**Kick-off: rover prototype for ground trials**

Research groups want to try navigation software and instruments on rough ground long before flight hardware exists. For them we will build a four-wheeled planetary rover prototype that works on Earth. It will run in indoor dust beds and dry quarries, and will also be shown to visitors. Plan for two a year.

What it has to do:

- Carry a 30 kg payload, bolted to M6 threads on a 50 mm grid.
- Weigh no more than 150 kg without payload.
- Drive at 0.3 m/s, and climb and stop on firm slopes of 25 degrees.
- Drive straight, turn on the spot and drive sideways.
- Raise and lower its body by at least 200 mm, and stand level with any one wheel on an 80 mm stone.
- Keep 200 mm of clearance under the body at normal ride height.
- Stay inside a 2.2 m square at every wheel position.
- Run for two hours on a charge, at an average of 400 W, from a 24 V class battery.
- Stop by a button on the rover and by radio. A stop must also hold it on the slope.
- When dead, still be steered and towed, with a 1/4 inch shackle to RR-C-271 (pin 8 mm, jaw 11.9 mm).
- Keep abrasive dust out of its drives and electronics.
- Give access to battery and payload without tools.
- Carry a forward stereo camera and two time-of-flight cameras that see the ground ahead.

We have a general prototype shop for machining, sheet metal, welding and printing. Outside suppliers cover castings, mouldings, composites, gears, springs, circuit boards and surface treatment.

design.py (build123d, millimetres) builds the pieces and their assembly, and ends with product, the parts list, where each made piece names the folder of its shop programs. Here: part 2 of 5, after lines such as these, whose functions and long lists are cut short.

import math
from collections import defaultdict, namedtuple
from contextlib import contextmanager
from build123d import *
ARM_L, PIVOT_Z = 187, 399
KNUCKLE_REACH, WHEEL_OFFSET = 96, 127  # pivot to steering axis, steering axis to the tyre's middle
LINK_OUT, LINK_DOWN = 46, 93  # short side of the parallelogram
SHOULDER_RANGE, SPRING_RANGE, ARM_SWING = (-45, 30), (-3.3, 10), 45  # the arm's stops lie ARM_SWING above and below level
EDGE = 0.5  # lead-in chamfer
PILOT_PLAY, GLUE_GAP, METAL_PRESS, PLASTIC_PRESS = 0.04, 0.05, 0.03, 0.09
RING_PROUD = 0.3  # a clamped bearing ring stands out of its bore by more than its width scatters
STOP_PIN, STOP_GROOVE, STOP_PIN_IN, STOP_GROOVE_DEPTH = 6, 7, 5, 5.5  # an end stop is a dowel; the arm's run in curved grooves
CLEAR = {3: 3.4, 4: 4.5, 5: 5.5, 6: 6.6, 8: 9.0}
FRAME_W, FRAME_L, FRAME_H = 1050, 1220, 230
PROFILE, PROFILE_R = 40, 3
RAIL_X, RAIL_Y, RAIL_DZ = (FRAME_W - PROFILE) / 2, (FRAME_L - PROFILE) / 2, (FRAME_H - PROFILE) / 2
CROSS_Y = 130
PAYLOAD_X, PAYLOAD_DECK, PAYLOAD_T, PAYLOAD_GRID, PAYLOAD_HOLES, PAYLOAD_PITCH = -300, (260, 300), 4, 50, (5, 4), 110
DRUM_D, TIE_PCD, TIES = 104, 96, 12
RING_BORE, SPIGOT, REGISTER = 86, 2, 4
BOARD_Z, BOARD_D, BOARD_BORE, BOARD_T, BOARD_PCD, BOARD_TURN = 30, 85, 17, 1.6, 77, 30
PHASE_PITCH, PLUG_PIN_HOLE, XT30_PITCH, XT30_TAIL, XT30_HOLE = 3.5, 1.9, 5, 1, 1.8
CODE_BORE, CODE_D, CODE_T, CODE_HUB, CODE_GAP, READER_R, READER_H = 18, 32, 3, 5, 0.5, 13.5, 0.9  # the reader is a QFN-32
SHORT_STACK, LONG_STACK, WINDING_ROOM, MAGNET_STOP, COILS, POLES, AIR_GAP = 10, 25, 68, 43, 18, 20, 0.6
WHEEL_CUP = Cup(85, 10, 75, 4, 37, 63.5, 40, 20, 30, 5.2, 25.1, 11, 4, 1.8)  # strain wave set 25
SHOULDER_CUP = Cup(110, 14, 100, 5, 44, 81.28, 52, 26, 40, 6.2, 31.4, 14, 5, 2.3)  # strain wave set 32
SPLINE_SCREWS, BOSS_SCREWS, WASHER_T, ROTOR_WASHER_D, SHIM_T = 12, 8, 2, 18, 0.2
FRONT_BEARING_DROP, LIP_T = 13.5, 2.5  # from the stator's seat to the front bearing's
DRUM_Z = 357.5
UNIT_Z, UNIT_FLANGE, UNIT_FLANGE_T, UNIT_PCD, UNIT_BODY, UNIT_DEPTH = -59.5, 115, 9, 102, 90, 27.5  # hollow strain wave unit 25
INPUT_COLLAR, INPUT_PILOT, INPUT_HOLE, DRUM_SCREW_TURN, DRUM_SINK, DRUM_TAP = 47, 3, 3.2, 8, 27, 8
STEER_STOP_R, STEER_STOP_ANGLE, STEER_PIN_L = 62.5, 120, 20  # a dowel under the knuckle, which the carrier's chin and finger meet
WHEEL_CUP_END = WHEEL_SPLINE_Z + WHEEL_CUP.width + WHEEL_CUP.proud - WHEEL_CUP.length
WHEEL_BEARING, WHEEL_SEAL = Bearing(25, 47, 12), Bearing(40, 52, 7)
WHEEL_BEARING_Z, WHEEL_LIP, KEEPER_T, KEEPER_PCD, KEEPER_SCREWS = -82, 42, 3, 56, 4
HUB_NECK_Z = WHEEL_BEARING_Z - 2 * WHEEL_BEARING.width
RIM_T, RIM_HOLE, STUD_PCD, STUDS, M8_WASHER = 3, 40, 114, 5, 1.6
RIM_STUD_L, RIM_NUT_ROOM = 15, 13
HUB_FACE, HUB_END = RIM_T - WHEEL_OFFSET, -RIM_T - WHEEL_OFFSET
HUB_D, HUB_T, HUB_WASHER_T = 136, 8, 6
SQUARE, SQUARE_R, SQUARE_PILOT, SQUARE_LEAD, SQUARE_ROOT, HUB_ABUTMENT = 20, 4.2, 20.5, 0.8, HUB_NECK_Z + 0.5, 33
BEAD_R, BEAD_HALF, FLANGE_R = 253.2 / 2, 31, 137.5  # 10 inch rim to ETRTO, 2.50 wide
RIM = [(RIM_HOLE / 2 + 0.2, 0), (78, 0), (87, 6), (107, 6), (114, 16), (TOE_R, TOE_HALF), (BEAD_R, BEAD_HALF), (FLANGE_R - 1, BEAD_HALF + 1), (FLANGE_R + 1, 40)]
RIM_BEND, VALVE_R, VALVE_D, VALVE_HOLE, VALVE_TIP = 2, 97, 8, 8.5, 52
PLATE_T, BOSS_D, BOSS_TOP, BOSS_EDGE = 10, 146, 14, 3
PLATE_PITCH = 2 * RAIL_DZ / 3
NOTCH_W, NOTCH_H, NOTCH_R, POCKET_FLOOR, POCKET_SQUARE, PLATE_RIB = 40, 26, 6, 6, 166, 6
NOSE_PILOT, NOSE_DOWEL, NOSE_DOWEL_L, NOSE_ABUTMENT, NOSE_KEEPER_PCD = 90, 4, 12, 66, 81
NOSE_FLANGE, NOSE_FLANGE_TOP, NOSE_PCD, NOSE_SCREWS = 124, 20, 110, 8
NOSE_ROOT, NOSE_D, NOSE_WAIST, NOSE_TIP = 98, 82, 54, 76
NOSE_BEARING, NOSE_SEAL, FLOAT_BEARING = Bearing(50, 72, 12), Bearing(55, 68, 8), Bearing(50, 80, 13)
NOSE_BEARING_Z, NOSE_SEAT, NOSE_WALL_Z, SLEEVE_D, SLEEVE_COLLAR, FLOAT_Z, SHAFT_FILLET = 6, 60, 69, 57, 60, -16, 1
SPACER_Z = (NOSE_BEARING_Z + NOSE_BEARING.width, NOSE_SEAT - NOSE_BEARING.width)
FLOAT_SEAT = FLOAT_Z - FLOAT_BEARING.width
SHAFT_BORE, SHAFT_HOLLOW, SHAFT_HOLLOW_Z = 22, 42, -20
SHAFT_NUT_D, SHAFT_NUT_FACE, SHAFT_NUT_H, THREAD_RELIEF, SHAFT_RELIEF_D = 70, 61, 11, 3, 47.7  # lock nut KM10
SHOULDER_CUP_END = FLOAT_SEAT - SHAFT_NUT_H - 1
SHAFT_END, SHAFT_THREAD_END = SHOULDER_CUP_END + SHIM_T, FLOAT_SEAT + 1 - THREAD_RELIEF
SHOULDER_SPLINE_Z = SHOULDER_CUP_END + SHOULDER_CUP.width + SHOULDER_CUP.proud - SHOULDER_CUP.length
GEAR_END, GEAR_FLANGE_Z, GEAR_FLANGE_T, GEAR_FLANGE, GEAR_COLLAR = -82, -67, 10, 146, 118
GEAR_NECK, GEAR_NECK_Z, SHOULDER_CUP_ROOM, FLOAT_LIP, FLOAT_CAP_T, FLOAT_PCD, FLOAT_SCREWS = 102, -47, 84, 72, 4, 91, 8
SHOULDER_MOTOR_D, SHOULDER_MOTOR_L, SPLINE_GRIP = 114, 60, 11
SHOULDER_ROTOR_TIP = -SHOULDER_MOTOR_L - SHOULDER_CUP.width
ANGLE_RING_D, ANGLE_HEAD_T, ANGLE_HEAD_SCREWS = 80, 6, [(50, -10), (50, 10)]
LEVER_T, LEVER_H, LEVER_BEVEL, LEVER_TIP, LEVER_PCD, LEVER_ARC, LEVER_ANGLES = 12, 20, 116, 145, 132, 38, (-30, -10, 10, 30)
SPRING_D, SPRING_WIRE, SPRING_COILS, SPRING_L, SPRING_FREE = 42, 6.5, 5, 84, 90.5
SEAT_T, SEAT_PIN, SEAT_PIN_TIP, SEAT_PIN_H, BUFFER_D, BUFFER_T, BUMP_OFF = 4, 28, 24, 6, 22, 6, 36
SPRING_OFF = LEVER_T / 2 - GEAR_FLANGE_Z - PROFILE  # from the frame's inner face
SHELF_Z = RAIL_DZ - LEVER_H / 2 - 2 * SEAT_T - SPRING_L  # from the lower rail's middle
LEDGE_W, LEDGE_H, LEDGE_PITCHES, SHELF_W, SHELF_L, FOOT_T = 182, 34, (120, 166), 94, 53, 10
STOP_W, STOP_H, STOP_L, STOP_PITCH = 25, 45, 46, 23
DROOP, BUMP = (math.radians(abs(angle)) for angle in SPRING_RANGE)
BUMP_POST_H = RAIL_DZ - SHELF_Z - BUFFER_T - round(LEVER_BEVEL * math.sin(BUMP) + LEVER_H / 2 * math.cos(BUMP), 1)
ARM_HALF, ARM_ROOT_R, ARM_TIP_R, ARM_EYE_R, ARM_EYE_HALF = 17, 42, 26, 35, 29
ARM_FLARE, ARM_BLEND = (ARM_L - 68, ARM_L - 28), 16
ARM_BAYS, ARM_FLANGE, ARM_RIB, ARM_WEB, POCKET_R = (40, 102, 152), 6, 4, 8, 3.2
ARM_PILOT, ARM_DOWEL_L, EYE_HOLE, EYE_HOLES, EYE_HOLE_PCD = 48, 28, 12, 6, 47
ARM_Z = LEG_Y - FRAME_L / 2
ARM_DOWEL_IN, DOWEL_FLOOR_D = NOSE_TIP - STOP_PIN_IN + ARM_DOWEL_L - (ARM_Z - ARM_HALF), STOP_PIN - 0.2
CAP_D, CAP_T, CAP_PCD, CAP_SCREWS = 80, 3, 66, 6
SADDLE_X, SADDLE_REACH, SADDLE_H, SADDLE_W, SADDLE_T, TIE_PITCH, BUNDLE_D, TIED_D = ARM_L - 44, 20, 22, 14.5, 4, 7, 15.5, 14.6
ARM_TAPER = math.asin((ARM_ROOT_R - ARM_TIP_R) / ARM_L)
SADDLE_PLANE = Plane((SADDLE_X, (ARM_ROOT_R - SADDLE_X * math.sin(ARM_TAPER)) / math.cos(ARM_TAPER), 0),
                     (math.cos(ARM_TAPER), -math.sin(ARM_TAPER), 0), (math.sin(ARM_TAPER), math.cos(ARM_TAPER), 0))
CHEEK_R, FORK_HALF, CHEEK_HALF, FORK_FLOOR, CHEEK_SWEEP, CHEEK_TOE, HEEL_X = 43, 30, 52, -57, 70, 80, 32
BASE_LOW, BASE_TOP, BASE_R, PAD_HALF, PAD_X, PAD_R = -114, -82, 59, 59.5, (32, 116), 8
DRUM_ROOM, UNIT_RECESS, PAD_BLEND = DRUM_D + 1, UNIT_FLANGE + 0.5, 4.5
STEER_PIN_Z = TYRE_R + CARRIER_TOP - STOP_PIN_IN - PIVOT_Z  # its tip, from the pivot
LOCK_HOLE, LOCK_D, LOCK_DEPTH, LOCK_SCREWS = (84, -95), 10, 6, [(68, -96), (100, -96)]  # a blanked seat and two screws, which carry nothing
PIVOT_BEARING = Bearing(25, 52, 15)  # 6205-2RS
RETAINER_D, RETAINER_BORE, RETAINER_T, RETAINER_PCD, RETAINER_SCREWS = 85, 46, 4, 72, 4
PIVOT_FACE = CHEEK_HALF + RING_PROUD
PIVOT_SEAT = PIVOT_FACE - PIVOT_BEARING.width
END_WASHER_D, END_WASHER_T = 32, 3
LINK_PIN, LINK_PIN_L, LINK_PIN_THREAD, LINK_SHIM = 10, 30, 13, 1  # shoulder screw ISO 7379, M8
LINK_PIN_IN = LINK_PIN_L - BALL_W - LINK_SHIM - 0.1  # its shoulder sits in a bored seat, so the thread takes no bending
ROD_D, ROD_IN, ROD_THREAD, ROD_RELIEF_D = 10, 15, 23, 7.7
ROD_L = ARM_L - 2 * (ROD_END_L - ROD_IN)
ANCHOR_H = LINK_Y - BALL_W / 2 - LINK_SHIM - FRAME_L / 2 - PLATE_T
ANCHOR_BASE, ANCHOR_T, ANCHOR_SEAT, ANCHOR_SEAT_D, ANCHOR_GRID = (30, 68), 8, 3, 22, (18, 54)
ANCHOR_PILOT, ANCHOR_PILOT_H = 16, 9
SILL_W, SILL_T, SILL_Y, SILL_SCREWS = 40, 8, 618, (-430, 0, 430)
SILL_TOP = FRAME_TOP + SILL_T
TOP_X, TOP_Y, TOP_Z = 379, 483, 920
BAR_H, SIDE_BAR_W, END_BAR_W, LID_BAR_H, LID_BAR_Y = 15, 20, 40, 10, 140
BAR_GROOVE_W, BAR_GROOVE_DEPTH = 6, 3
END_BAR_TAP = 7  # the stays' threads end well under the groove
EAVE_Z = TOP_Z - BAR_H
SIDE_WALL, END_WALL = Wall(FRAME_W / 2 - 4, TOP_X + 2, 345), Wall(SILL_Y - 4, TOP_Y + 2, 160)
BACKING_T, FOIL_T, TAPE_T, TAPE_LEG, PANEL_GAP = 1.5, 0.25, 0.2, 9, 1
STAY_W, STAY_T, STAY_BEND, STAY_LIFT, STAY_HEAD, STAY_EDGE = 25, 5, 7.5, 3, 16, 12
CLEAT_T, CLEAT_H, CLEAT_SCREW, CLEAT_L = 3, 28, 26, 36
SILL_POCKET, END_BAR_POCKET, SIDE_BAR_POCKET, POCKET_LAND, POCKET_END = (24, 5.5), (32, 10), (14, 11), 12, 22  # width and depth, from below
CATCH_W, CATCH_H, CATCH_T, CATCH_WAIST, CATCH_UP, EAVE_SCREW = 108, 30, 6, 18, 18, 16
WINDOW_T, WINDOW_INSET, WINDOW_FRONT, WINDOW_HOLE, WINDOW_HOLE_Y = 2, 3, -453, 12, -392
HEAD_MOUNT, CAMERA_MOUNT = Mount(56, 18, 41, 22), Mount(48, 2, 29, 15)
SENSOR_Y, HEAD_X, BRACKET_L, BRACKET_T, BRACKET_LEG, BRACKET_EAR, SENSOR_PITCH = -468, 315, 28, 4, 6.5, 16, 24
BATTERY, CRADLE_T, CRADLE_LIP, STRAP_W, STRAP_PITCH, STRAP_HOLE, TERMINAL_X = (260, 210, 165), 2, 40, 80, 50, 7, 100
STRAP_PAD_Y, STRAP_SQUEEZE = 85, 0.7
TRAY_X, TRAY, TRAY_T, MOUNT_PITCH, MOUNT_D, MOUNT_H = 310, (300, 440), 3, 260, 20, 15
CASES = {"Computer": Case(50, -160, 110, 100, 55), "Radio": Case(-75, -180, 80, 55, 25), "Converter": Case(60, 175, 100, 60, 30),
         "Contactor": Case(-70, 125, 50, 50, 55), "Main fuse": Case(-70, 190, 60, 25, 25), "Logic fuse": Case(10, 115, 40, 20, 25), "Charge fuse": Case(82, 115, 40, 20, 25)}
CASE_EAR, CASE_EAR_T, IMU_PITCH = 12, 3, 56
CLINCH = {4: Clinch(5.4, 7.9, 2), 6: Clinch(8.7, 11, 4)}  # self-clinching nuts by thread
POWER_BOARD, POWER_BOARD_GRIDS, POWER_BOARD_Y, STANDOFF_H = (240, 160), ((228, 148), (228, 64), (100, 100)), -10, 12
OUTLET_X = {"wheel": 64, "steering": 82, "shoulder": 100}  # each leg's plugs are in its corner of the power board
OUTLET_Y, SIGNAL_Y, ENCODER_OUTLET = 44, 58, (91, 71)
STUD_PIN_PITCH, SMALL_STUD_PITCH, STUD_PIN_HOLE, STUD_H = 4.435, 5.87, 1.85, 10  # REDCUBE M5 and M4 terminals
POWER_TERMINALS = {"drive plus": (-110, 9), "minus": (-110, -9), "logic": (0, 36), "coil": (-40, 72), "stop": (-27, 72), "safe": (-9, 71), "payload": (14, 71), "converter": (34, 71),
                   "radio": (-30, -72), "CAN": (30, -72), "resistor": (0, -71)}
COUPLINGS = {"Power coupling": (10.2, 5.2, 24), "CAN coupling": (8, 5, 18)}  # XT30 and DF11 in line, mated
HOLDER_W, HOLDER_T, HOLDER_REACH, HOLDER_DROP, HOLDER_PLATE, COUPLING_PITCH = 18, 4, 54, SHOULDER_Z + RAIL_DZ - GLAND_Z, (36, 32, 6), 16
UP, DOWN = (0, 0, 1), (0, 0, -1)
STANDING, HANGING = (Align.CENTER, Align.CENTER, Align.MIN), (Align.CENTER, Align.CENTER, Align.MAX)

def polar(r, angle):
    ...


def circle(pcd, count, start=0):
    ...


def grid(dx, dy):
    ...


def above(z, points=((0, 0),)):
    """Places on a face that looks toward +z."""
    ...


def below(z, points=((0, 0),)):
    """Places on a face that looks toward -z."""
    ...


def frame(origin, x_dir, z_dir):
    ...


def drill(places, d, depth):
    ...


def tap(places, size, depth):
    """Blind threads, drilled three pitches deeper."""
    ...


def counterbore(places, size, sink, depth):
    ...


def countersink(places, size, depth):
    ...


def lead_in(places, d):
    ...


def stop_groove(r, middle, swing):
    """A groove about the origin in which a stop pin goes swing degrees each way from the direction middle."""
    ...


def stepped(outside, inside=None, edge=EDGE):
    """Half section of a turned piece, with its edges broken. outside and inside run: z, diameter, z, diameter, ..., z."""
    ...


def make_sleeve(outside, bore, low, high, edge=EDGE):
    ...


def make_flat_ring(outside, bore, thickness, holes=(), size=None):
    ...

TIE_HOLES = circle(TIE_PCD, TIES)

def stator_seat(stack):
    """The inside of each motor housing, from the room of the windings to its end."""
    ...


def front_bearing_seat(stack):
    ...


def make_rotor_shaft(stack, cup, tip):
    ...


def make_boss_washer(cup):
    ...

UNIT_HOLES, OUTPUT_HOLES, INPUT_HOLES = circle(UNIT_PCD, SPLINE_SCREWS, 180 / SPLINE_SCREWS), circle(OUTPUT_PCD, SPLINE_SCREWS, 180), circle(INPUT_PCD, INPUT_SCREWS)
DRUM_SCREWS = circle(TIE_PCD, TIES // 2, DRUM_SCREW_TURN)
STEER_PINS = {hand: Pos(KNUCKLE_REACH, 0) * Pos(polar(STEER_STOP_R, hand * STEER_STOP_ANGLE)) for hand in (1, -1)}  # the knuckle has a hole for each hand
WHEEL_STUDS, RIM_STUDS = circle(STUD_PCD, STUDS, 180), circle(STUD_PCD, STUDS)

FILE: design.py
def make_wheel_cup_washer():
    return make_boss_washer(WHEEL_CUP)


def drive_square(flats):
    with BuildSketch(mode=Mode.PRIVATE) as square:
        RectangleRounded(flats, flats, SQUARE_R)
    return square.sketch


def make_wheel_shaft():
    end, face = HUB_END + 0.5, WHEEL_CUP_END - SHIM_T
    with BuildPart() as shaft:
        revolve(stepped((SQUARE_ROOT, WHEEL_BEARING.bore, WHEEL_BEARING_Z, WHEEL_CUP.boss, face, WHEEL_CUP.bore - PILOT_PLAY, WHEEL_CUP_END + 4)), Axis.Z)
        with Locations((0, 0, SQUARE_ROOT)):  # the square ends on a plain shoulder, inside the outer bearing
            Cylinder(WHEEL_BEARING.bore / 2, WHEEL_BEARING.width, align=STANDING)
        extrude(Pos(0, 0, end) * drive_square(SQUARE + METAL_PRESS), SQUARE_ROOT - end)
        chamfer(shaft.edges().group_by(Axis.Z)[0], SQUARE_LEAD)
        drill(above(face, circle(WHEEL_CUP.boss_pcd, BOSS_SCREWS)), 4, face - WHEEL_BEARING_Z)  # M4
        tap(below(end), 8, 16)
    return shaft.part


def make_hub():
    with BuildPart() as hub:
        revolve(stepped((HUB_END, RIM_HOLE, HUB_FACE, HUB_D, HUB_FACE + HUB_T, WHEEL_SEAL.bore, HUB_NECK_Z - 1, HUB_ABUTMENT, HUB_NECK_Z), (HUB_END, SQUARE_PILOT, HUB_NECK_Z)), Axis.Z)
        extrude(Pos(0, 0, HUB_END) * drive_square(SQUARE), HUB_NECK_Z - HUB_END, mode=Mode.SUBTRACT)
        drill(below(HUB_FACE, WHEEL_STUDS), 8, HUB_T)  # M8
        drill(below(HUB_FACE, RIM_STUDS), RIM_NUT_ROOM, HUB_T)
    return hub.part


def make_hub_washer():
    with BuildPart() as washer:
        revolve(stepped((0, RIM_HOLE - 1, HUB_WASHER_T)), Axis.Z)
        countersink(above(HUB_WASHER_T), 8, HUB_WASHER_T)
    return washer.part


def bent_strip(points, thickness, radius):
    """Section of a sheet that lies left of the line through points, with one inside radius at each bend."""
    line = [Vector(p) for p in points]
    turns = [(b - a).cross(c - b).Z for a, b, c in zip(line, line[1:], line[2:])]
    with BuildSketch(Plane.XZ, mode=Mode.PRIVATE) as section:
        with BuildLine():
            FilletPolyline(*points, radius=[radius + thickness if turn > 0 else radius for turn in turns])
            offset(amount=thickness, side=Side.LEFT)
        make_face()
    return section.sketch


def make_rim(stud_hole):
    with BuildPart() as rim:
        revolve(bent_strip(RIM, RIM_T, RIM_BEND), Axis.Z)
        drill(above(RIM_T, WHEEL_STUDS), CLEAR[8], RIM_T)
        drill(above(RIM_T, RIM_STUDS), stud_hole, RIM_T)  # flush studs keep the halves together when the wheel is off
    return rim.part


def make_inner_rim():
    return make_rim(CLEAR[6])


def make_outer_rim():
    with BuildPart() as rim:
        add(make_rim(6))  # plain, sharp holes, whose metal flows into the studs' ribs and undercuts
        drill(above(BEAD_HALF, [(VALVE_R, 0)]), VALVE_HOLE, BEAD_HALF)
    return rim.part


# ---- Shoulder
PLATE_STATIONS = (-RAIL_DZ, -PLATE_PITCH / 2, PLATE_PITCH / 2, RAIL_DZ)
PLATE_SCREWS = [(x, y) for x in PLATE_STATIONS for y in PLATE_STATIONS if RAIL_DZ in (abs(x), abs(y)) and (x, y) != (-RAIL_DZ, PLATE_PITCH / 2)]
CAP_HOLES, ARM_DOWELS = circle(CAP_PCD, CAP_SCREWS, 90), circle(CAP_PCD, 2)
NOSE_KEEPER_HOLES = circle(NOSE_KEEPER_PCD, NOSE_SCREWS)
NOSE_DOWELS = [polar(NOSE_PCD / 2, 180 + side * 180 / NOSE_SCREWS) for side in (-1, 1)]  # the nose takes the first; a plate of either hand has both
LEVER_HOLES = [polar(LEVER_PCD / 2, angle) for angle in LEVER_ANGLES]
LEDGE_SCREWS = [frame((FOOT_T, side * pitch / 2, 0), UP, (1, 0, 0)) for pitch in LEDGE_PITCHES for side in (-1, 1)]
STOP_SCREWS = [(-STOP_PITCH / 2, 0), (STOP_PITCH / 2, 0)]


def make_shoulder_plate():
    with BuildPart() as plate:
        with BuildSketch():
            RectangleRounded(FRAME_H, FRAME_H, PROFILE_R)
        extrude(amount=PLATE_T)
        with BuildSketch(Plane.XY.offset(POCKET_FLOOR)) as pockets:
            Rectangle(POCKET_SQUARE, POCKET_SQUARE)
            Circle(BOSS_D / 2 + 3, mode=Mode.SUBTRACT)
            for angle in (0, 90):
                Rectangle(FRAME_H, PLATE_PITCH + PLATE_RIB, rotation=angle, mode=Mode.SUBTRACT)
                Rectangle(2 * FRAME_H, PLATE_RIB, rotation=angle + 45, mode=Mode.SUBTRACT)
            with Locations((-FRAME_H / 2, FRAME_H / 2)):  # solid under the link's post
                Rectangle(FRAME_H, FRAME_H, mode=Mode.SUBTRACT)
            fillet(pockets.vertices(), POCKET_R)
        extrude(amount=PLATE_T, mode=Mode.SUBTRACT)
        with BuildSketch(Plane.XY.offset(POCKET_FLOOR)):
            with Locations(*[Rot(0, 0, side) * Pos(FRAME_H / 2, k * PLATE_PITCH) for side in (0, 90, 180, 270) for k in (-1, 0, 1) if side != 180 or k == 1]):
                RectangleRounded(2 * NOTCH_H, NOTCH_W, NOTCH_R)
        extrude(amount=PLATE_T, mode=Mode.SUBTRACT)
        Cylinder(BOSS_D / 2, BOSS_TOP, align=STANDING)
        chamfer(plate.edges().group_by(Axis.Z)[-1], BOSS_EDGE)
        drill(above(BOSS_TOP), NOSE_PILOT, BOSS_TOP)  # H7
        lead_in(above(BOSS_TOP), NOSE_PILOT)
        drill(above(BOSS_TOP, NOSE_DOWELS), NOSE_DOWEL, BOSS_TOP + NOSE_DOWEL_L - NOSE_FLANGE_TOP)  # H7
        drill(above(PLATE_T, PLATE_SCREWS), CLEAR[8], PLATE_T)
        drill(above(BOSS_TOP, circle(NOSE_PCD, NOSE_SCREWS) + [(x - LINK_DOWN, y + LINK_OUT) for x, y in grid(*ANCHOR_GRID)]), 5, BOSS_TOP)  # M5
        drill(above(PLATE_T, [(-LINK_DOWN, LINK_OUT)]), ANCHOR_PILOT, PLATE_T)
        tap(below(0, ANGLE_HEAD_SCREWS), 3, 5.5)
    return plate.part


def make_mirrored_shoulder_plate():
    with BuildPart() as plate:
        add(make_shoulder_plate())
        mirror(about=Plane.XZ, mode=Mode.REPLACE)
    return plate.part


def make_shoulder_nose():
    low = NOSE_BEARING_Z + RING_PROUD  # the keeper clamps the outer rings
    with BuildPart() as nose:
        revolve(stepped((low, NOSE_PILOT - 2 * PILOT_PLAY, BOSS_TOP, NOSE_FLANGE, NOSE_FLANGE_TOP, NOSE_D, NOSE_TIP),
                        (low, NOSE_BEARING.outside, NOSE_SEAT, NOSE_SEAL.outside, NOSE_WALL_Z, NOSE_SEAL.bore + 1, NOSE_TIP)), Axis.Z)
        with BuildSketch(Plane.XZ):  # the flare
            with BuildLine():
                Polyline((NOSE_ROOT / 2, NOSE_FLANGE_TOP), (NOSE_D / 2, NOSE_FLANGE_TOP), (NOSE_D / 2, NOSE_WAIST))
                TangentArc((NOSE_D / 2, NOSE_WAIST), (NOSE_ROOT / 2, NOSE_FLANGE_TOP), tangent=(0, -1))
            make_face()
        revolve(axis=Axis.Z)
        drill(above(NOSE_FLANGE_TOP, circle(NOSE_PCD, NOSE_SCREWS)), CLEAR[5], NOSE_FLANGE_TOP - BOSS_TOP)
        drill(above(NOSE_FLANGE_TOP, NOSE_DOWELS[:1]), NOSE_DOWEL, NOSE_FLANGE_TOP - BOSS_TOP)  # H7
        tap(below(low, NOSE_KEEPER_HOLES), 4, 8)
        for level in (90, 270):  # the arm's two dowels end in these grooves
            extrude(Pos(0, 0, NOSE_TIP) * stop_groove(CAP_PCD / 2, level, ARM_SWING), STOP_GROOVE_DEPTH, DOWN, mode=Mode.SUBTRACT)
    return nose.part


def make_nose_keeper():
    return make_flat_ring(NOSE_PILOT - 1, NOSE_ABUTMENT, KEEPER_T, NOSE_KEEPER_HOLES, 4)


def make_shoulder_shaft():
    face = ARM_Z - ARM_HALF
    low, top = SHOULDER_CUP_END - 4, face + 4
    with BuildPart() as shaft:
        revolve(stepped((low, SHOULDER_CUP.bore - PILOT_PLAY, SHAFT_END, NOSE_BEARING.bore, NOSE_SEAT, NOSE_SEAL.bore, NOSE_TIP + 1, 2 * ARM_ROOT_R, face, ARM_PILOT - PILOT_PLAY, top),
                        (low, SHAFT_BORE, SHAFT_HOLLOW_Z, SHAFT_HOLLOW, top)), Axis.Z)
        fillet(shaft.edges().filter_by(GeomType.CIRCLE).filter_by_position(Axis.Z, NOSE_TIP, NOSE_TIP + 2).sort_by(SortBy.RADIUS)[0], SHAFT_FILLET)
        with Locations((0, 0, SHAFT_THREAD_END)):  # M50 x 1.5 from the end to this relief
            add(make_flat_ring(NOSE_BEARING.bore, SHAFT_RELIEF_D, THREAD_RELIEF), mode=Mode.SUBTRACT)
        drill(above(face, CAP_HOLES), 5, face - NOSE_TIP)  # M5
        drill(above(face, ARM_DOWELS), STOP_PIN + PILOT_PLAY, face - NOSE_TIP)  # reamed to a slip fit, so that the leg draws off by hand
        tap(below(SHAFT_END, circle(SHOULDER_CUP.boss_pcd, BOSS_SCREWS)), 5, 9)
    return shaft.part


def make_outer_spacer():
    return make_sleeve(NOSE_BEARING.outside - 0.1, NOSE_ABUTMENT, *SPACER_Z)


def make_inner_spacer():
    return make_sleeve(SLEEVE_D, NOSE_BEARING.bore + 0.1, *SPACER_Z)


def make_encoder_sleeve():
    with BuildPart() as sleeve:
        revolve(stepped((FLOAT_Z, SLEEVE_COLLAR, -ANGLE_HEAD_T - CODE_GAP - CODE_T, SLEEVE_D - GLUE_GAP, NOSE_BEARING_Z), (FLOAT_Z, NOSE_BEARING.bore + 0.1, NOSE_BEARING_Z)), Axis.Z)
    return sleeve.part


def make_gear_housing():
    """x points along the reaction lever."""
    top = FLOAT_Z - RING_PROUD  # the cap shuts the bearing's split ring
    with BuildPart() as housing:
        revolve(stepped((GEAR_END, GEAR_COLLAR - PILOT_PLAY, GEAR_FLANGE_Z, GEAR_FLANGE, GEAR_FLANGE_Z + GEAR_FLANGE_T, SHOULDER_MOTOR_D, GEAR_NECK_Z, GEAR_NECK, top),
                        (GEAR_END, SHOULDER_CUP.d, SHOULDER_SPLINE_Z, SHOULDER_CUP_ROOM, FLOAT_SEAT - LIP_T, FLOAT_LIP, FLOAT_SEAT, FLOAT_BEARING.outside, top)), Axis.Z)
        tap(below(SHOULDER_SPLINE_Z, circle(SHOULDER_CUP.pcd, SPLINE_SCREWS)), 5, 12)
        tap(above(top, circle(FLOAT_PCD, FLOAT_SCREWS)), 4, 8)
        drill(below(GEAR_FLANGE_Z, LEVER_HOLES), 6, GEAR_FLANGE_T)  # M6
    return housing.part


def make_bearing_cap():
    return make_flat_ring(GEAR_NECK, FLOAT_LIP, FLOAT_CAP_T, circle(FLOAT_PCD, FLOAT_SCREWS), 4)


def make_shoulder_cup_washer():
    return make_boss_washer(SHOULDER_CUP)


def make_shoulder_motor_housing():
    low = -SHOULDER_MOTOR_L
    with BuildPart() as housing:
        revolve(stepped((low, SHOULDER_CUP.d - PILOT_PLAY, low + 4, SHOULDER_MOTOR_D, 0), (low, RING_BORE, *front_bearing_seat(LONG_STACK), *stator_seat(LONG_STACK))), Axis.Z)
        tap(above(0, TIE_HOLES), 3, 7)
        counterbore(above(0, circle(SHOULDER_CUP.pcd, SPLINE_SCREWS, 180 / TIES)), 5, SHOULDER_MOTOR_L - SPLINE_GRIP, SHOULDER_MOTOR_L)
    return housing.part


def make_shoulder_rotor_shaft():
    return make_rotor_shaft(LONG_STACK, SHOULDER_CUP, SHOULDER_ROTOR_TIP)


def make_reaction_lever():
    tip = LEVER_H / 2 - (LEVER_TIP - LEVER_BEVEL) * math.tan(BUMP)
    with BuildPart() as lever:
        with BuildSketch() as outline:
            Circle(GEAR_FLANGE / 2)
            Polygon((0, 0), polar(GEAR_FLANGE, -LEVER_ARC), polar(GEAR_FLANGE, LEVER_ARC), align=None, mode=Mode.INTERSECT)
            Rectangle(LEVER_BEVEL, LEVER_H, align=(Align.MIN, Align.CENTER))
            Circle(GEAR_COLLAR / 2, mode=Mode.SUBTRACT)
            fillet(outline.vertices().group_by(Axis.X)[-2], POCKET_R)
            Polygon((LEVER_BEVEL, -LEVER_H / 2), (LEVER_TIP, -tip), (LEVER_TIP, tip), (LEVER_BEVEL, LEVER_H / 2), align=None)  # it lands flat on the bump stop
        extrude(amount=LEVER_T)
        drill(above(LEVER_T, LEVER_HOLES), CLEAR[6], LEVER_T)
        drill([frame((RAIL_DZ, LEVER_H / 2, LEVER_T / 2), UP, (0, 1, 0))], 6, LEVER_H)  # M6
    return lever.part


def make_spring_seat():
    """A short tapered spigot holds the end coil only, so the spring is free to lean with the lever."""
    top = SEAT_T + SEAT_PIN_H
    with BuildPart() as seat:
        revolve(stepped((0, SPRING_D - 3, SEAT_T)), Axis.Z)
        with Locations((0, 0, SEAT_T)):
            Cone(SEAT_PIN / 2, SEAT_PIN_TIP / 2, SEAT_PIN_H, align=STANDING)
        drill(above(top), CLEAR[6], top)
    return seat.part


def make_bump_post():
    with BuildPart() as post:
        revolve(stepped((0, BUFFER_D, BUMP_POST_H)), Axis.Z)
        tap(below(0), 6, 13)
    return post.part


def make_suspension_spring():
    return make_flat_ring(SPRING_D, SPRING_D - 2 * SPRING_WIRE, SPRING_L)


def make_spring_ledge():
    """Origin on the lower rail's slot, x away from the rail."""
    with BuildPart() as ledge:
        with BuildSketch(Plane.XY.offset(-LEDGE_H / 2)) as plan:
            Rectangle(FOOT_T, LEDGE_W, align=(Align.MIN, Align.CENTER))
            Rectangle(SHELF_L, SHELF_W, align=(Align.MIN, Align.CENTER))
            fillet(plan.vertices().filter_by_position(Axis.X, 1, SHELF_L).filter_by_position(Axis.Y, -SHELF_W / 2, SHELF_W / 2), 6.5)
        extrude(amount=LEDGE_H / 2 + SHELF_Z)
        Box(FOOT_T, LEDGE_W, LEDGE_H, align=(Align.MIN, Align.CENTER, Align.CENTER))
        drill(above(SHELF_Z, [(SPRING_OFF, 0)]), 6, LEDGE_H)  # M6
        countersink(below(-LEDGE_H / 2, [(SPRING_OFF, -BUMP_OFF), (SPRING_OFF, BUMP_OFF)]), 6, LEDGE_H)  # the bump post's screw, for either hand
        drill(LEDGE_SCREWS, CLEAR[8], FOOT_T)
    return ledge.part


def make_stop_block():
    with BuildPart() as block:
        Box(STOP_H, STOP_W, STOP_L, align=STANDING)
        fillet(block.edges().filter_by(Axis.Z), 1)
        counterbore(above(STOP_L, STOP_SCREWS), 8, STOP_L - FOOT_T, STOP_L)
    return block.part


def make_buffer():
    with BuildPart() as buffer:
        Cylinder(BUFFER_D / 2, BUFFER_T, align=STANDING)
    return buffer.part


# ---- Arm, knuckle and link
def arm_taper(inset):
    """The four corners of the arm's tapered web, drawn in by inset."""
    s, c = math.sin(ARM_TAPER), math.cos(ARM_TAPER)
    root, tip = ARM_ROOT_R - inset, ARM_TIP_R - inset
    return (root * s, -root * c), (ARM_L + tip * s, -tip * c), (ARM_L + tip * s, tip * c), (root * s, root * c)


def arm_pockets():
    """Triangles between the crossed ribs."""
    with BuildSketch(mode=Mode.PRIVATE) as pockets:
        Polygon(*arm_taper(ARM_FLANGE), align=None)
        with Locations((ARM_BAYS[0], 0)):
            Rectangle(ARM_BAYS[-1] - ARM_BAYS[0], 2 * ARM_ROOT_R, align=(Align.MIN, Align.CENTER), mode=Mode.INTERSECT)
        with Locations(*[(x, 0) for x in ARM_BAYS]):
            Rectangle(ARM_RIB, 2 * ARM_ROOT_R, mode=Mode.SUBTRACT)
        for start, end in zip(ARM_BAYS, ARM_BAYS[1:]):
            high, low = (ARM_ROOT_R - ARM_FLANGE - x * math.tan(ARM_TAPER) for x in (start, end))
            for side in (1, -1):
                SlotCenterPoint(((start + end) / 2, side * (high - low) / 2), (start, side * high), ARM_RIB, mode=Mode.SUBTRACT)
        fillet(pockets.vertices(), POCKET_R)
    return pockets.sketch


def make_arm():
    """Origin on the shoulder's axis, x toward the pivot, z along both."""
    with BuildPart() as arm:
        with BuildSketch() as side:
            Circle(ARM_ROOT_R)
            Polygon(*arm_taper(0), align=None)
            with Locations((ARM_L, 0)):
                Circle(ARM_EYE_R)
            fillet(side.vertices().filter_by_position(Axis.X, ARM_L - ARM_EYE_R, ARM_L), ARM_BLEND)
        extrude(amount=ARM_EYE_HALF, both=True)
        with BuildSketch(Plane.XZ):  # both faces flare out to the eye
            with BuildLine():
                Polyline((ARM_FLARE[1], ARM_EYE_HALF), (-ARM_L, ARM_EYE_HALF), (-ARM_L, ARM_HALF), (ARM_FLARE[0], ARM_HALF))
                TangentArc((ARM_FLARE[0], ARM_HALF), (ARM_FLARE[1], ARM_EYE_HALF), tangent=(1, 0))
            make_face()
            mirror(about=Plane.XZ)
        extrude(amount=ARM_L, both=True, mode=Mode.SUBTRACT)
        pockets = arm_pockets()
        for side in (1, -1):
            extrude(Pos(0, 0, side * ARM_WEB / 2) * pockets, ARM_EYE_HALF, dir=(0, 0, side), mode=Mode.SUBTRACT)
        drill(above(ARM_HALF), ARM_PILOT, 2 * ARM_HALF)  # H7
        drill(above(ARM_HALF, CAP_HOLES), CLEAR[5], 2 * ARM_HALF)
        seats = above(ARM_HALF, ARM_DOWELS) + below(-ARM_HALF, ARM_DOWELS)  # for either hand
        drill(seats, STOP_PIN, ARM_DOWEL_IN - EDGE)  # H7
        drill(seats, DOWEL_FLOOR_D, ARM_DOWEL_IN)  # a dowel is pressed down to this floor
        drill(above(ARM_HALF, ARM_DOWELS), CLEAR[3], 2 * ARM_HALF)  # for a punch to drive it out
        drill([Pos(ARM_L, 0) * hole for hole in above(ARM_EYE_HALF, circle(EYE_HOLE_PCD, EYE_HOLES))], EYE_HOLE, 2 * ARM_EYE_HALF)  # lightening
        drill(above(ARM_EYE_HALF, [(ARM_L, 0)]), PIVOT_BEARING.bore, 2 * ARM_EYE_HALF)  # H7
        lead_in(above(ARM_HALF) + below(-ARM_HALF), ARM_PILOT)
        lead_in(above(ARM_EYE_HALF, [(ARM_L, 0)]) + below(-ARM_EYE_HALF, [(ARM_L, 0)]), PIVOT_BEARING.bore)
        tap([SADDLE_PLANE.location], 4, 8)
    return arm.part


def make_shoulder_cap():
    with BuildPart() as cap:
        revolve(stepped((-4, ARM_PILOT - PILOT_PLAY, 0, CAP_D, CAP_T)), Axis.Z)
        drill(above(CAP_T, CAP_HOLES), CLEAR[5], CAP_T)
    return cap.part


def make_cable_saddle():
    with BuildPart() as saddle:
        with BuildSketch():
            SlotCenterPoint((0, 0), (4, 0), SADDLE_W)
        extrude(amount=SADDLE_T)
        with BuildSketch(Plane.XZ):
            Polygon((5, 0), (10, 0), (SADDLE_REACH + 8, SADDLE_H - 11), (SADDLE_REACH + 8, SADDLE_H), (5, SADDLE_H), align=None)
            with Locations((SADDLE_REACH, SADDLE_H - SADDLE_T - 1)):
                Rectangle(TIE_PITCH + 4.5, 2, mode=Mode.SUBTRACT)  # tunnel for two ties
        extrude(amount=SADDLE_W / 2, both=True)
        drill(above(SADDLE_T), CLEAR[4], SADDLE_T)
    return saddle.part


def on_sides(half, points):
    """Places on both flanks of the knuckle."""
    return [frame((x, side * half, z), (1, 0, 0), (0, side, 0)) for side in (1, -1) for x, z in points]


RETAINER_HOLES = circle(RETAINER_PCD, RETAINER_SCREWS, 45)


def knuckle_side():
    heel, nose = Vector(HEEL_X, BASE_LOW), KNUCKLE_REACH + BASE_R + 1
    tangent = polar(CHEEK_R, math.degrees(math.atan2(heel.Y, heel.X) - math.acos(CHEEK_R / heel.length)))
    with BuildSketch(Plane.XZ, mode=Mode.PRIVATE) as side:
        with BuildLine():
            ThreePointArc((CHEEK_R, 0), (0, CHEEK_R), tangent)
            Polyline(tangent, heel, (nose, BASE_LOW), (nose, BASE_TOP), (CHEEK_R + CHEEK_SWEEP, BASE_TOP))
            TangentArc((CHEEK_R + CHEEK_SWEEP, BASE_TOP), (CHEEK_R, BASE_TOP + CHEEK_SWEEP), tangent=(-1, 0))
            Line((CHEEK_R, BASE_TOP + CHEEK_SWEEP), (CHEEK_R, 0))
        make_face()
    return side.sketch


def knuckle_pad(end):
    with BuildSketch(Plane.XZ, mode=Mode.PRIVATE) as pad:
        with Locations((PAD_X[0], BASE_LOW)):
            Rectangle(end - PAD_X[0], BASE_TOP - BASE_LOW, align=Align.MIN)
        fillet(pad.vertices().group_by(Axis.X)[0], PAD_R)
    return pad.sketch


def knuckle_plan():
    with BuildSketch(mode=Mode.PRIVATE) as plan:
        with Locations((PAD_X[1], 0)):
            Rectangle(PAD_X[1] + CHEEK_R + 1, 2 * PAD_HALF, align=(Align.MAX, Align.CENTER))
        with Locations((KNUCKLE_REACH, 0)):
            Circle(BASE_R)
        fillet([corner for corner in plan.vertices().group_by(Axis.X)[1] if abs(corner.Y) < BASE_R], PAD_BLEND)
    return plan.sketch

def make_knuckle():
    """Origin on the outer pivot, x outboard, z up."""
    drum, far, unit_seat = [(KNUCKLE_REACH, 0)], 2 * KNUCKLE_REACH, DRUM_Z + UNIT_Z - PIVOT_Z
    with BuildPart() as knuckle:
        extrude(knuckle_side(), CHEEK_HALF, both=True)
        extrude(knuckle_pad(far), PAD_HALF, both=True)
        extrude(knuckle_plan(), far, both=True, mode=Mode.INTERSECT)
        with Locations((CHEEK_TOE, 0, BASE_TOP)):
            Box(far, far, far, align=(Align.MIN, Align.CENTER, Align.MIN), mode=Mode.SUBTRACT)  # the cheeks end in a land beside the drum
        with Locations((0, 0, FORK_FLOOR)):
            Box(2 * far, 2 * FORK_HALF, far, align=STANDING, mode=Mode.SUBTRACT)
        drill(above(CHEEK_R, drum), DRUM_ROOM, CHEEK_R - BASE_TOP)
        drill(below(BASE_LOW, drum), UNIT_RECESS, unit_seat - BASE_LOW)
        drill(below(BASE_LOW, drum), UNIT_BODY, BASE_TOP - BASE_LOW)  # H7
        lead_in(below(unit_seat, drum), UNIT_BODY)
        tap([Pos(KNUCKLE_REACH, 0) * hole for hole in below(unit_seat, UNIT_HOLES)], 4, 9)
        drum_screws = [Pos(KNUCKLE_REACH, 0) * hole for hole in below(unit_seat, DRUM_SCREWS)]
        drill(drum_screws, CLEAR[3], BASE_TOP - DRUM_TAP - unit_seat)
        drill(drum_screws, 3, BASE_TOP - unit_seat)  # M3
        drill([pin * below(BASE_LOW)[0] for pin in STEER_PINS.values()], STOP_PIN, STEER_PIN_Z + STEER_PIN_L - BASE_LOW)  # H7
        drill(on_sides(CHEEK_HALF, [(0, 0)]), PIVOT_BEARING.outside, CHEEK_HALF - PIVOT_SEAT)  # H7
        drill(on_sides(CHEEK_HALF, [(0, 0)]), RETAINER_BORE, CHEEK_HALF - 1)  # the shoulders take the wheel's push and pull
        lead_in(on_sides(CHEEK_HALF, [(0, 0)]), PIVOT_BEARING.outside)
        tap(on_sides(CHEEK_HALF, RETAINER_HOLES), 4, 10)
        drill(on_sides(PAD_HALF, [(LINK_OUT, -LINK_DOWN)]), LINK_PIN, LINK_PIN_IN)  # H7
        lead_in(on_sides(PAD_HALF, [(LINK_OUT, -LINK_DOWN)]), LINK_PIN)
        tap(on_sides(PAD_HALF - LINK_PIN_IN, [(LINK_OUT, -LINK_DOWN)]), 8, LINK_PIN_THREAD + 2)
        tap(on_sides(PAD_HALF, LOCK_SCREWS), 3, 7)
        drill(on_sides(PAD_HALF, [LOCK_HOLE]), LOCK_D, LOCK_DEPTH)
        lead_in(on_sides(PAD_HALF, [LOCK_HOLE]), LOCK_D)
    return knuckle.part


def make_pivot_pin():
    half = PIVOT_FACE - EDGE  # the end washers bear on the bearings
    with BuildPart() as pin:
        revolve(stepped((-half, PIVOT_BEARING.bore, half), edge=1), Axis.Z)
        tap(above(half) + below(-half), 8, 16)
    return pin.part


def make_pivot_spacer():
    return make_sleeve(END_WASHER_D, PIVOT_BEARING.bore + 0.1, ARM_EYE_HALF, PIVOT_SEAT)


def make_pivot_washer():
    return make_sleeve(END_WASHER_D, CLEAR[8], 0, END_WASHER_T)


def make_pivot_retainer():
    return make_flat_ring(RETAINER_D, RETAINER_BORE, RETAINER_T, RETAINER_HOLES, 4)


def make_link_rod():
    end, neck = ROD_L / 2, ROD_L / 2 - ROD_THREAD
    with BuildPart() as rod:
        revolve(stepped((-end, ROD_D, end), edge=1), Axis.Z)  # M10 at both ends
        with Locations((0, 0, neck - THREAD_RELIEF), (0, 0, -neck)):
            add(make_flat_ring(ROD_D, ROD_RELIEF_D, THREAD_RELIEF), mode=Mode.SUBTRACT)
    return rod.part


def make_link_post():
    with BuildPart() as post:
        with BuildSketch():
            RectangleRounded(*ANCHOR_BASE, 5)
        extrude(amount=ANCHOR_T)
        with BuildSketch() as stem:  # a diamond, long in the line of the link
            Polygon((ANCHOR_BASE[0] / 2 - 2, 0), (0, ANCHOR_BASE[1] / 2), (2 - ANCHOR_BASE[0] / 2, 0), (0, -ANCHOR_BASE[1] / 2), align=None)
            fillet(stem.vertices(), 5)
        extrude(amount=ANCHOR_H - ANCHOR_SEAT)
        Cylinder(ANCHOR_SEAT_D / 2, ANCHOR_H, align=STANDING)
        Cylinder((ANCHOR_PILOT - 0.1) / 2, ANCHOR_PILOT_H, align=HANGING)  # takes the link's pull off the screws
        drill(above(ANCHOR_H), 8, ANCHOR_H + ANCHOR_PILOT_H)  # M8
        drill(above(ANCHOR_H), LINK_PIN, LINK_PIN_IN)  # H7
        lead_in(above(ANCHOR_H), LINK_PIN)
        drill(above(ANCHOR_T, grid(*ANCHOR_GRID)), CLEAR[5], ANCHOR_T)
    return post.part


# ---- Cover. Sills and bars lie along y, with x = 0 at their outer edge and z = 0 below.
def bar_pockets(width, length, pocket, screws):
    """Along the underside of a sill or bar, with a land at each of its screws."""
    ends = [POCKET_END - length / 2, *[y + side * POCKET_LAND for y in sorted(screws) for side in (-1, 1)], length / 2 - POCKET_END]
    with BuildSketch(mode=Mode.PRIVATE) as pockets:
        for start, end in zip(ends[::2], ends[1::2]):
            if end - start > pocket[0]:
                with Locations((-width / 2, (start + end) / 2)):
                    RectangleRounded(pocket[0], end - start, 6.5)
    extrude(pockets.sketch, pocket[1], mode=Mode.SUBTRACT)


def make_sill(length, wall, edge, slot):
    with BuildPart() as sill:
        Box(SILL_W, length, SILL_T, align=(Align.MAX, Align.CENTER, Align.MIN))
        drill(above(SILL_T, [(slot - edge, y) for y in SILL_SCREWS]), CLEAR[6], SILL_T)
        drill(above(SILL_T, [(wall.foot - CLEAT_SCREW - edge, y) for y in (-wall.stay, wall.stay)]), 5, SILL_T)  # M5
        bar_pockets(SILL_W, length, SILL_POCKET, (*SILL_SCREWS, -wall.stay, wall.stay))
    return sill.part


def make_side_sill():
    return make_sill(2 * (SILL_Y - SILL_W), SIDE_WALL, FRAME_W / 2, RAIL_X)


def make_end_sill():
    return make_sill(FRAME_W, END_WALL, SILL_Y, RAIL_Y)


def bar_ends(length, height):
    return [frame((-SIDE_BAR_W / 2, side * length / 2, height / 2), UP, (0, side, 0)) for side in (1, -1)]


LID_BAR_SCREWS = [frame((0, y, BAR_H - LID_BAR_H / 2), UP, (1, 0, 0)) for y in (-LID_BAR_Y, LID_BAR_Y)]
END_BAR_SCREWS = [frame((0, side * (TOP_X - SIDE_BAR_W / 2), BAR_H / 2), UP, (1, 0, 0)) for side in (1, -1)]
SENSORS = [(-HEAD_X, HEAD_MOUNT), (0, CAMERA_MOUNT), (HEAD_X, HEAD_MOUNT)]
SENSOR_SCREWS = [(-SENSOR_PITCH / 2, 0), (SENSOR_PITCH / 2, 0)]


def ear_holes(mount):
    return [(side * (mount.width + BRACKET_EAR) / 2, 0) for side in (1, -1)]


def make_side_bar():
    length = 2 * (TOP_Y - END_BAR_W)
    with BuildPart() as bar:
        Box(SIDE_BAR_W, length, BAR_H, align=(Align.MAX, Align.CENTER, Align.MIN))
        tap(bar_ends(length, BAR_H), 5, 13)
        tap(below(0, [(SIDE_WALL.head - STAY_HEAD - TOP_X, y) for y in (-SIDE_WALL.stay, SIDE_WALL.stay)]), 4, 9)
        countersink(LID_BAR_SCREWS, 3, SIDE_BAR_W)
        bar_pockets(SIDE_BAR_W, length, SIDE_BAR_POCKET, (-SIDE_WALL.stay, -LID_BAR_Y, LID_BAR_Y, SIDE_WALL.stay))
    return bar.part


def make_rear_bar(lands=()):
    with BuildPart() as bar:
        Box(END_BAR_W, 2 * TOP_X, BAR_H, align=(Align.MAX, Align.CENTER, Align.MIN))
        tap(below(0, [(END_WALL.head - STAY_HEAD - TOP_Y, y) for y in (-END_WALL.stay, END_WALL.stay)]), 4, END_BAR_TAP)
        countersink(END_BAR_SCREWS, 5, END_BAR_W)
        bar_pockets(END_BAR_W, 2 * TOP_X, END_BAR_POCKET, (-END_WALL.stay, END_WALL.stay, *lands))
    return bar.part


def make_front_bar():
    screws = [x + dx for x, mount in SENSORS for dx, _ in ear_holes(mount)]
    with BuildPart() as bar:
        add(make_rear_bar(screws))
        with Locations((-SENSOR_Y - TOP_Y, 0, BAR_H)):
            Box(BAR_GROOVE_W, 2 * TOP_X, BAR_GROOVE_DEPTH, align=HANGING, mode=Mode.SUBTRACT)  # the groove in the line of the sensors
        drill(above(BAR_H, [(-SENSOR_Y - TOP_Y, y) for y in screws]), CLEAR[4], BAR_H)
    return bar.part


def make_lid_bar():
    length = 2 * (TOP_X - SIDE_BAR_W)
    with BuildPart() as bar:
        Box(SIDE_BAR_W, length, LID_BAR_H, align=(Align.MAX, Align.CENTER, Align.MIN))
        tap(bar_ends(length, LID_BAR_H), 3, 7)
    return bar.part


def slope(wall):
    return Vector(wall.head - wall.foot, 0, EAVE_Z - SILL_TOP)


def wall_plane(wall):
    """The outer face of the backing that looks toward +x: x along its foot, y up the slope."""
    return Plane((wall.foot, 0, SILL_TOP), (0, 1, 0), Vector(0, 1, 0).cross(slope(wall)))


def behind_wall(wall, depth, along):
    """A point in x and z from the wall's foot: depth inside its outer face, and so far up the slope from the sill."""
    way = slope(wall).normalized()
    return way.X * along - depth / way.Z, way.Z * along


def wall_face(wall):
    """The wall's outer face, from its foot."""
    return Pos(-wall.foot, 0, -SILL_TOP) * wall_plane(wall).location


def stay_line(wall):
    run, _, rise = slope(wall)
    return [behind_wall(wall, BACKING_T, STAY_LIFT), behind_wall(wall, BACKING_T, slope(wall).length), (run - STAY_HEAD - STAY_EDGE, rise)]


def make_stay(wall):
    """Origin under the wall's foot, x outward."""
    run, _, rise = slope(wall)
    face = wall_face(wall)
    with BuildPart() as stay:
        extrude(bent_strip(stay_line(wall), STAY_T, STAY_BEND), STAY_W / 2, both=True)
        drill([face * Pos(0, CATCH_UP, -BACKING_T)], CLEAR[5], STAY_T)
        drill([face * Pos(0, slope(wall).length - EAVE_SCREW, -BACKING_T)], 4, STAY_T)  # M4
        drill(above(rise, [(run - STAY_HEAD, 0)]), CLEAR[4], STAY_T)
    return stay.part


def make_side_stay():
    return make_stay(SIDE_WALL)


def make_end_stay():
    return make_stay(END_WALL)


def cleat_line(wall):
    return [(-CLEAT_L, 0), *[behind_wall(wall, BACKING_T + STAY_T, along) for along in (0, CLEAT_H)]]


def make_cleat(wall):
    """It stays on the sill, guides a stay of the cover down into place, and takes a catch's thumb screw"""
    with BuildPart() as cleat:
        extrude(bent_strip(cleat_line(wall), CLEAT_T, CLEAT_T), STAY_W / 2, both=True)
        drill(below(0, [(-CLEAT_SCREW, 0)]), CLEAR[5], CLEAT_T)
        drill([wall_face(wall) * Pos(0, CATCH_UP, -BACKING_T - STAY_T)], CLINCH[4].hole, CLEAT_T)
    return cleat.part


def make_side_cleat():
    return make_cleat(SIDE_WALL)


def make_end_cleat():
    return make_cleat(END_WALL)


def make_wall_sheet(wall, neighbour, thickness, inset):
    top = slope(wall).length
    with BuildPart() as sheet:
        with BuildSketch():
            Polygon((inset - neighbour.foot, PANEL_GAP), (neighbour.foot - inset, PANEL_GAP), (neighbour.head - inset, top), (inset - neighbour.head, top), align=None)
        extrude(amount=thickness)
        drill(above(thickness, [(x, CATCH_UP) for x in (-wall.stay, wall.stay)]), 7, thickness)
        drill(above(thickness, [(x, top - EAVE_SCREW) for x in (-wall.stay, wall.stay)]), 5, thickness)
    return sheet.part


def make_side_backing():
    return make_wall_sheet(SIDE_WALL, END_WALL, BACKING_T, BACKING_T + PANEL_GAP)


def make_end_backing():
    return make_wall_sheet(END_WALL, SIDE_WALL, BACKING_T, BACKING_T + PANEL_GAP)


def make_side_foil():
    return make_wall_sheet(SIDE_WALL, END_WALL, FOIL_T, PANEL_GAP)


def make_end_foil():
    return make_wall_sheet(END_WALL, SIDE_WALL, FOIL_T, PANEL_GAP)


def make_catch():
    """Its thumb screw clamps the foot of a wall and its stay to a cleat. With the eight screws out, the whole cover lifts off."""
    with BuildPart() as catch:
        with BuildSketch():
            with GridLocations((CATCH_W + CATCH_WAIST) / 2, 0, 2, 1):
                RectangleRounded((CATCH_W - CATCH_WAIST) / 2, CATCH_H, 6)
        extrude(amount=CATCH_T)
        chamfer(catch.edges().group_by(Axis.Z)[-1], 1)
        Box(CATCH_W / 2, CATCH_WAIST, CATCH_T - 2, align=STANDING)
        drill(above(CATCH_T), CLEAR[4], CATCH_T)
    return catch.part


def make_clear_lid():
    with BuildPart() as lid:
        with BuildSketch():
            with Locations((0, WINDOW_FRONT)):
                RectangleRounded(2 * (TOP_X - WINDOW_INSET), TOP_Y - WINDOW_INSET - WINDOW_FRONT, 3, align=(Align.CENTER, Align.MIN))
        extrude(amount=WINDOW_T)
        drill(above(WINDOW_T, [(x, WINDOW_HOLE_Y) for x, _ in SENSORS]), WINDOW_HOLE, WINDOW_T)  # for the sensors' cables
    return lid.part


def sensor_seat(mount):
    return Pos(0, mount.back, mount.rise) * Rot(mount.tilt, 0, 0)


def make_bracket(mount):
    seat, half = sensor_seat(mount), BRACKET_L / 2
    front, rear = [(p.Y, p.Z) for p in ((seat * Pos(0, y, 0)).position for y in (-half, half))]
    with BuildPart() as bracket:
        with BuildSketch(Plane.YZ.offset(mount.width / 2 - BRACKET_LEG)):
            leg = Polygon((-half, BRACKET_T), (half, BRACKET_T), rear, front, align=None)
            offset(leg, -BRACKET_LEG, mode=Mode.SUBTRACT)
        extrude(amount=BRACKET_LEG)
        with Locations((mount.width / 2 - BRACKET_LEG, 0, 0)):
            Box(BRACKET_EAR + BRACKET_LEG, BRACKET_L, BRACKET_T, align=(Align.MIN, Align.CENTER, Align.MIN))
        mirror(about=Plane.YZ)
        with Locations((0, -half, 0)):
            Box(mount.width, BRACKET_LEG, BRACKET_T, align=(Align.CENTER, Align.MIN, Align.MIN))  # a bar joins the two feet
        drill(above(BRACKET_T, ear_holes(mount)), CLEAR[4], BRACKET_T)
        with Locations(seat):
            Box(mount.width, BRACKET_L, BRACKET_T, align=HANGING)
        drill([seat * place for place in above(0, SENSOR_SCREWS)], CLEAR[4], BRACKET_T)
    return bracket.part


def make_head_bracket():
    return make_bracket(HEAD_MOUNT)


def make_camera_bracket():
    return make_bracket(CAMERA_MOUNT)


# ---- Carriers of the electrics
STRAP_SCREWS, TRAY_MOUNTS = grid(STRAP_PITCH, 2 * CROSS_Y), grid(MOUNT_PITCH, 2 * CROSS_Y)
STANDOFFS = [point for pitches in POWER_BOARD_GRIDS for point in grid(*pitches)]
PAYLOAD_SCREWS = [(k * PAYLOAD_PITCH, y) for k in (-1, 0, 1) for y in (-CROSS_Y, CROSS_Y)]
PAYLOAD_NUTS = [(place.position.X, place.position.Y) for place in GridLocations(PAYLOAD_GRID, PAYLOAD_GRID, *PAYLOAD_HOLES)]


def make_payload_deck():
    """It bridges the two cross members; a payload bolts to its M6 nuts."""
    with BuildPart() as deck:
        with BuildSketch():
            RectangleRounded(*PAYLOAD_DECK, 8)
        extrude(amount=PAYLOAD_T)
        drill(above(PAYLOAD_T, PAYLOAD_SCREWS), CLEAR[6], PAYLOAD_T)
        drill(above(PAYLOAD_T, PAYLOAD_NUTS), CLINCH[6].hole, PAYLOAD_T)
    return deck.part


def case_screws(case):
    return [(side * (case.length + CASE_EAR) / 2, 0) for side in (1, -1)]


def cradle_line():
    x = BATTERY[0] / 2 + CRADLE_T + 0.5
    return [(-x, CRADLE_LIP), (-x, 0), (x, 0), (x, CRADLE_LIP)]


def make_battery_cradle():
    with BuildPart() as cradle:
        extrude(bent_strip(cradle_line(), CRADLE_T, CRADLE_T), CROSS_Y + PROFILE / 2, both=True)
        drill(above(CRADLE_T, STRAP_SCREWS), CLEAR[6], CRADLE_T)
    return cradle.part


def strap_line():
    end, side, top = CROSS_Y + PROFILE / 2, BATTERY[1] / 2 + 0.5, BATTERY[2] + BUFFER_T - STRAP_SQUEEZE
    return [(-end, 0), (-side, 0), (-side, top), (side, top), (side, 0), (end, 0)]


def make_battery_strap():
    with BuildPart() as strap:
        extrude(bent_strip(strap_line(), CRADLE_T, CRADLE_T), STRAP_W / 2, both=True)
        drill(above(CRADLE_T, [(y, x) for x, y in STRAP_SCREWS]), STRAP_HOLE, CRADLE_T)
    return strap.part


TRAY_NUTS = [(case.x + x, case.y) for case in CASES.values() for x, _ in case_screws(case)]


def make_tray():
    with BuildPart() as tray:
        with BuildSketch():
            RectangleRounded(*TRAY, 8)
        extrude(amount=TRAY_T)
        drill(above(TRAY_T, TRAY_MOUNTS), CLEAR[6], TRAY_T)
        drill(above(TRAY_T, TRAY_NUTS), CLINCH[4].hole, TRAY_T)
        drill(above(TRAY_T, [(x, y + POWER_BOARD_Y) for x, y in STANDOFFS]), 3, TRAY_T)  # M3
    return tray.part


def coupling_places():
    """By joint and kind: the middle of each coupling in its holder."""
    return {(joint, piece): Pos(HOLDER_DROP - level * COUPLING_PITCH / 2, side * COUPLING_PITCH / 2, HOLDER_REACH + HOLDER_PLATE[2] / 2)
            for joint, level in (("steering", 1), ("wheel", -1)) for piece, side in zip(COUPLINGS, (1, -1))}


def make_coupling_holder():
    """It hangs on the upper end rail behind a leg's gland: x down, z into the body."""
    height, width, thickness = HOLDER_PLATE
    eave, low = HOLDER_DROP - height / 2, HOLDER_DROP - height / 2 - HOLDER_T
    with BuildPart() as holder:
        with BuildSketch(Plane.XZ):
            Polygon((-HOLDER_W / 2, 0), (eave, 0), (eave, HOLDER_REACH + thickness), (low, HOLDER_REACH + thickness), (HOLDER_W / 2, HOLDER_T), (-HOLDER_W / 2, HOLDER_T), align=None)
        extrude(amount=HOLDER_W / 2, both=True)
        with Locations((HOLDER_DROP, 0, HOLDER_REACH)):
            Box(height, width, thickness, align=STANDING)
        for (_, piece), place in coupling_places().items():
            with Locations(place):
                Box(COUPLINGS[piece][0] + 0.3, COUPLINGS[piece][1], thickness, mode=Mode.SUBTRACT)
        drill(above(HOLDER_T), CLEAR[6], HOLDER_T)
    return holder.part


def make_power_board():
    with BuildPart() as board:
        Box(*POWER_BOARD, BOARD_T, align=STANDING)
        drill(above(BOARD_T, STANDOFFS), 3.2, BOARD_T)
        for x, y in POWER_TERMINALS["drive plus"], POWER_TERMINALS["minus"]:
            drill(above(BOARD_T, [(x + i * STUD_PIN_PITCH, y + j * STUD_PIN_PITCH) for i in (-1, 0, 1) for j in (-1, 0, 1)]), STUD_PIN_HOLE, BOARD_T)
        drill([Pos(POWER_TERMINALS["logic"]) * pin for pin in above(BOARD_T, grid(SMALL_STUD_PITCH, SMALL_STUD_PITCH))], STUD_PIN_HOLE, BOARD_T)
        drill(above(BOARD_T, [pin for x in OUTLET_X.values() for side in (1, -1) for pin in grid(2 * x + side * XT30_PITCH, 2 * OUTLET_Y)]), XT30_HOLE, BOARD_T)
    return board.part
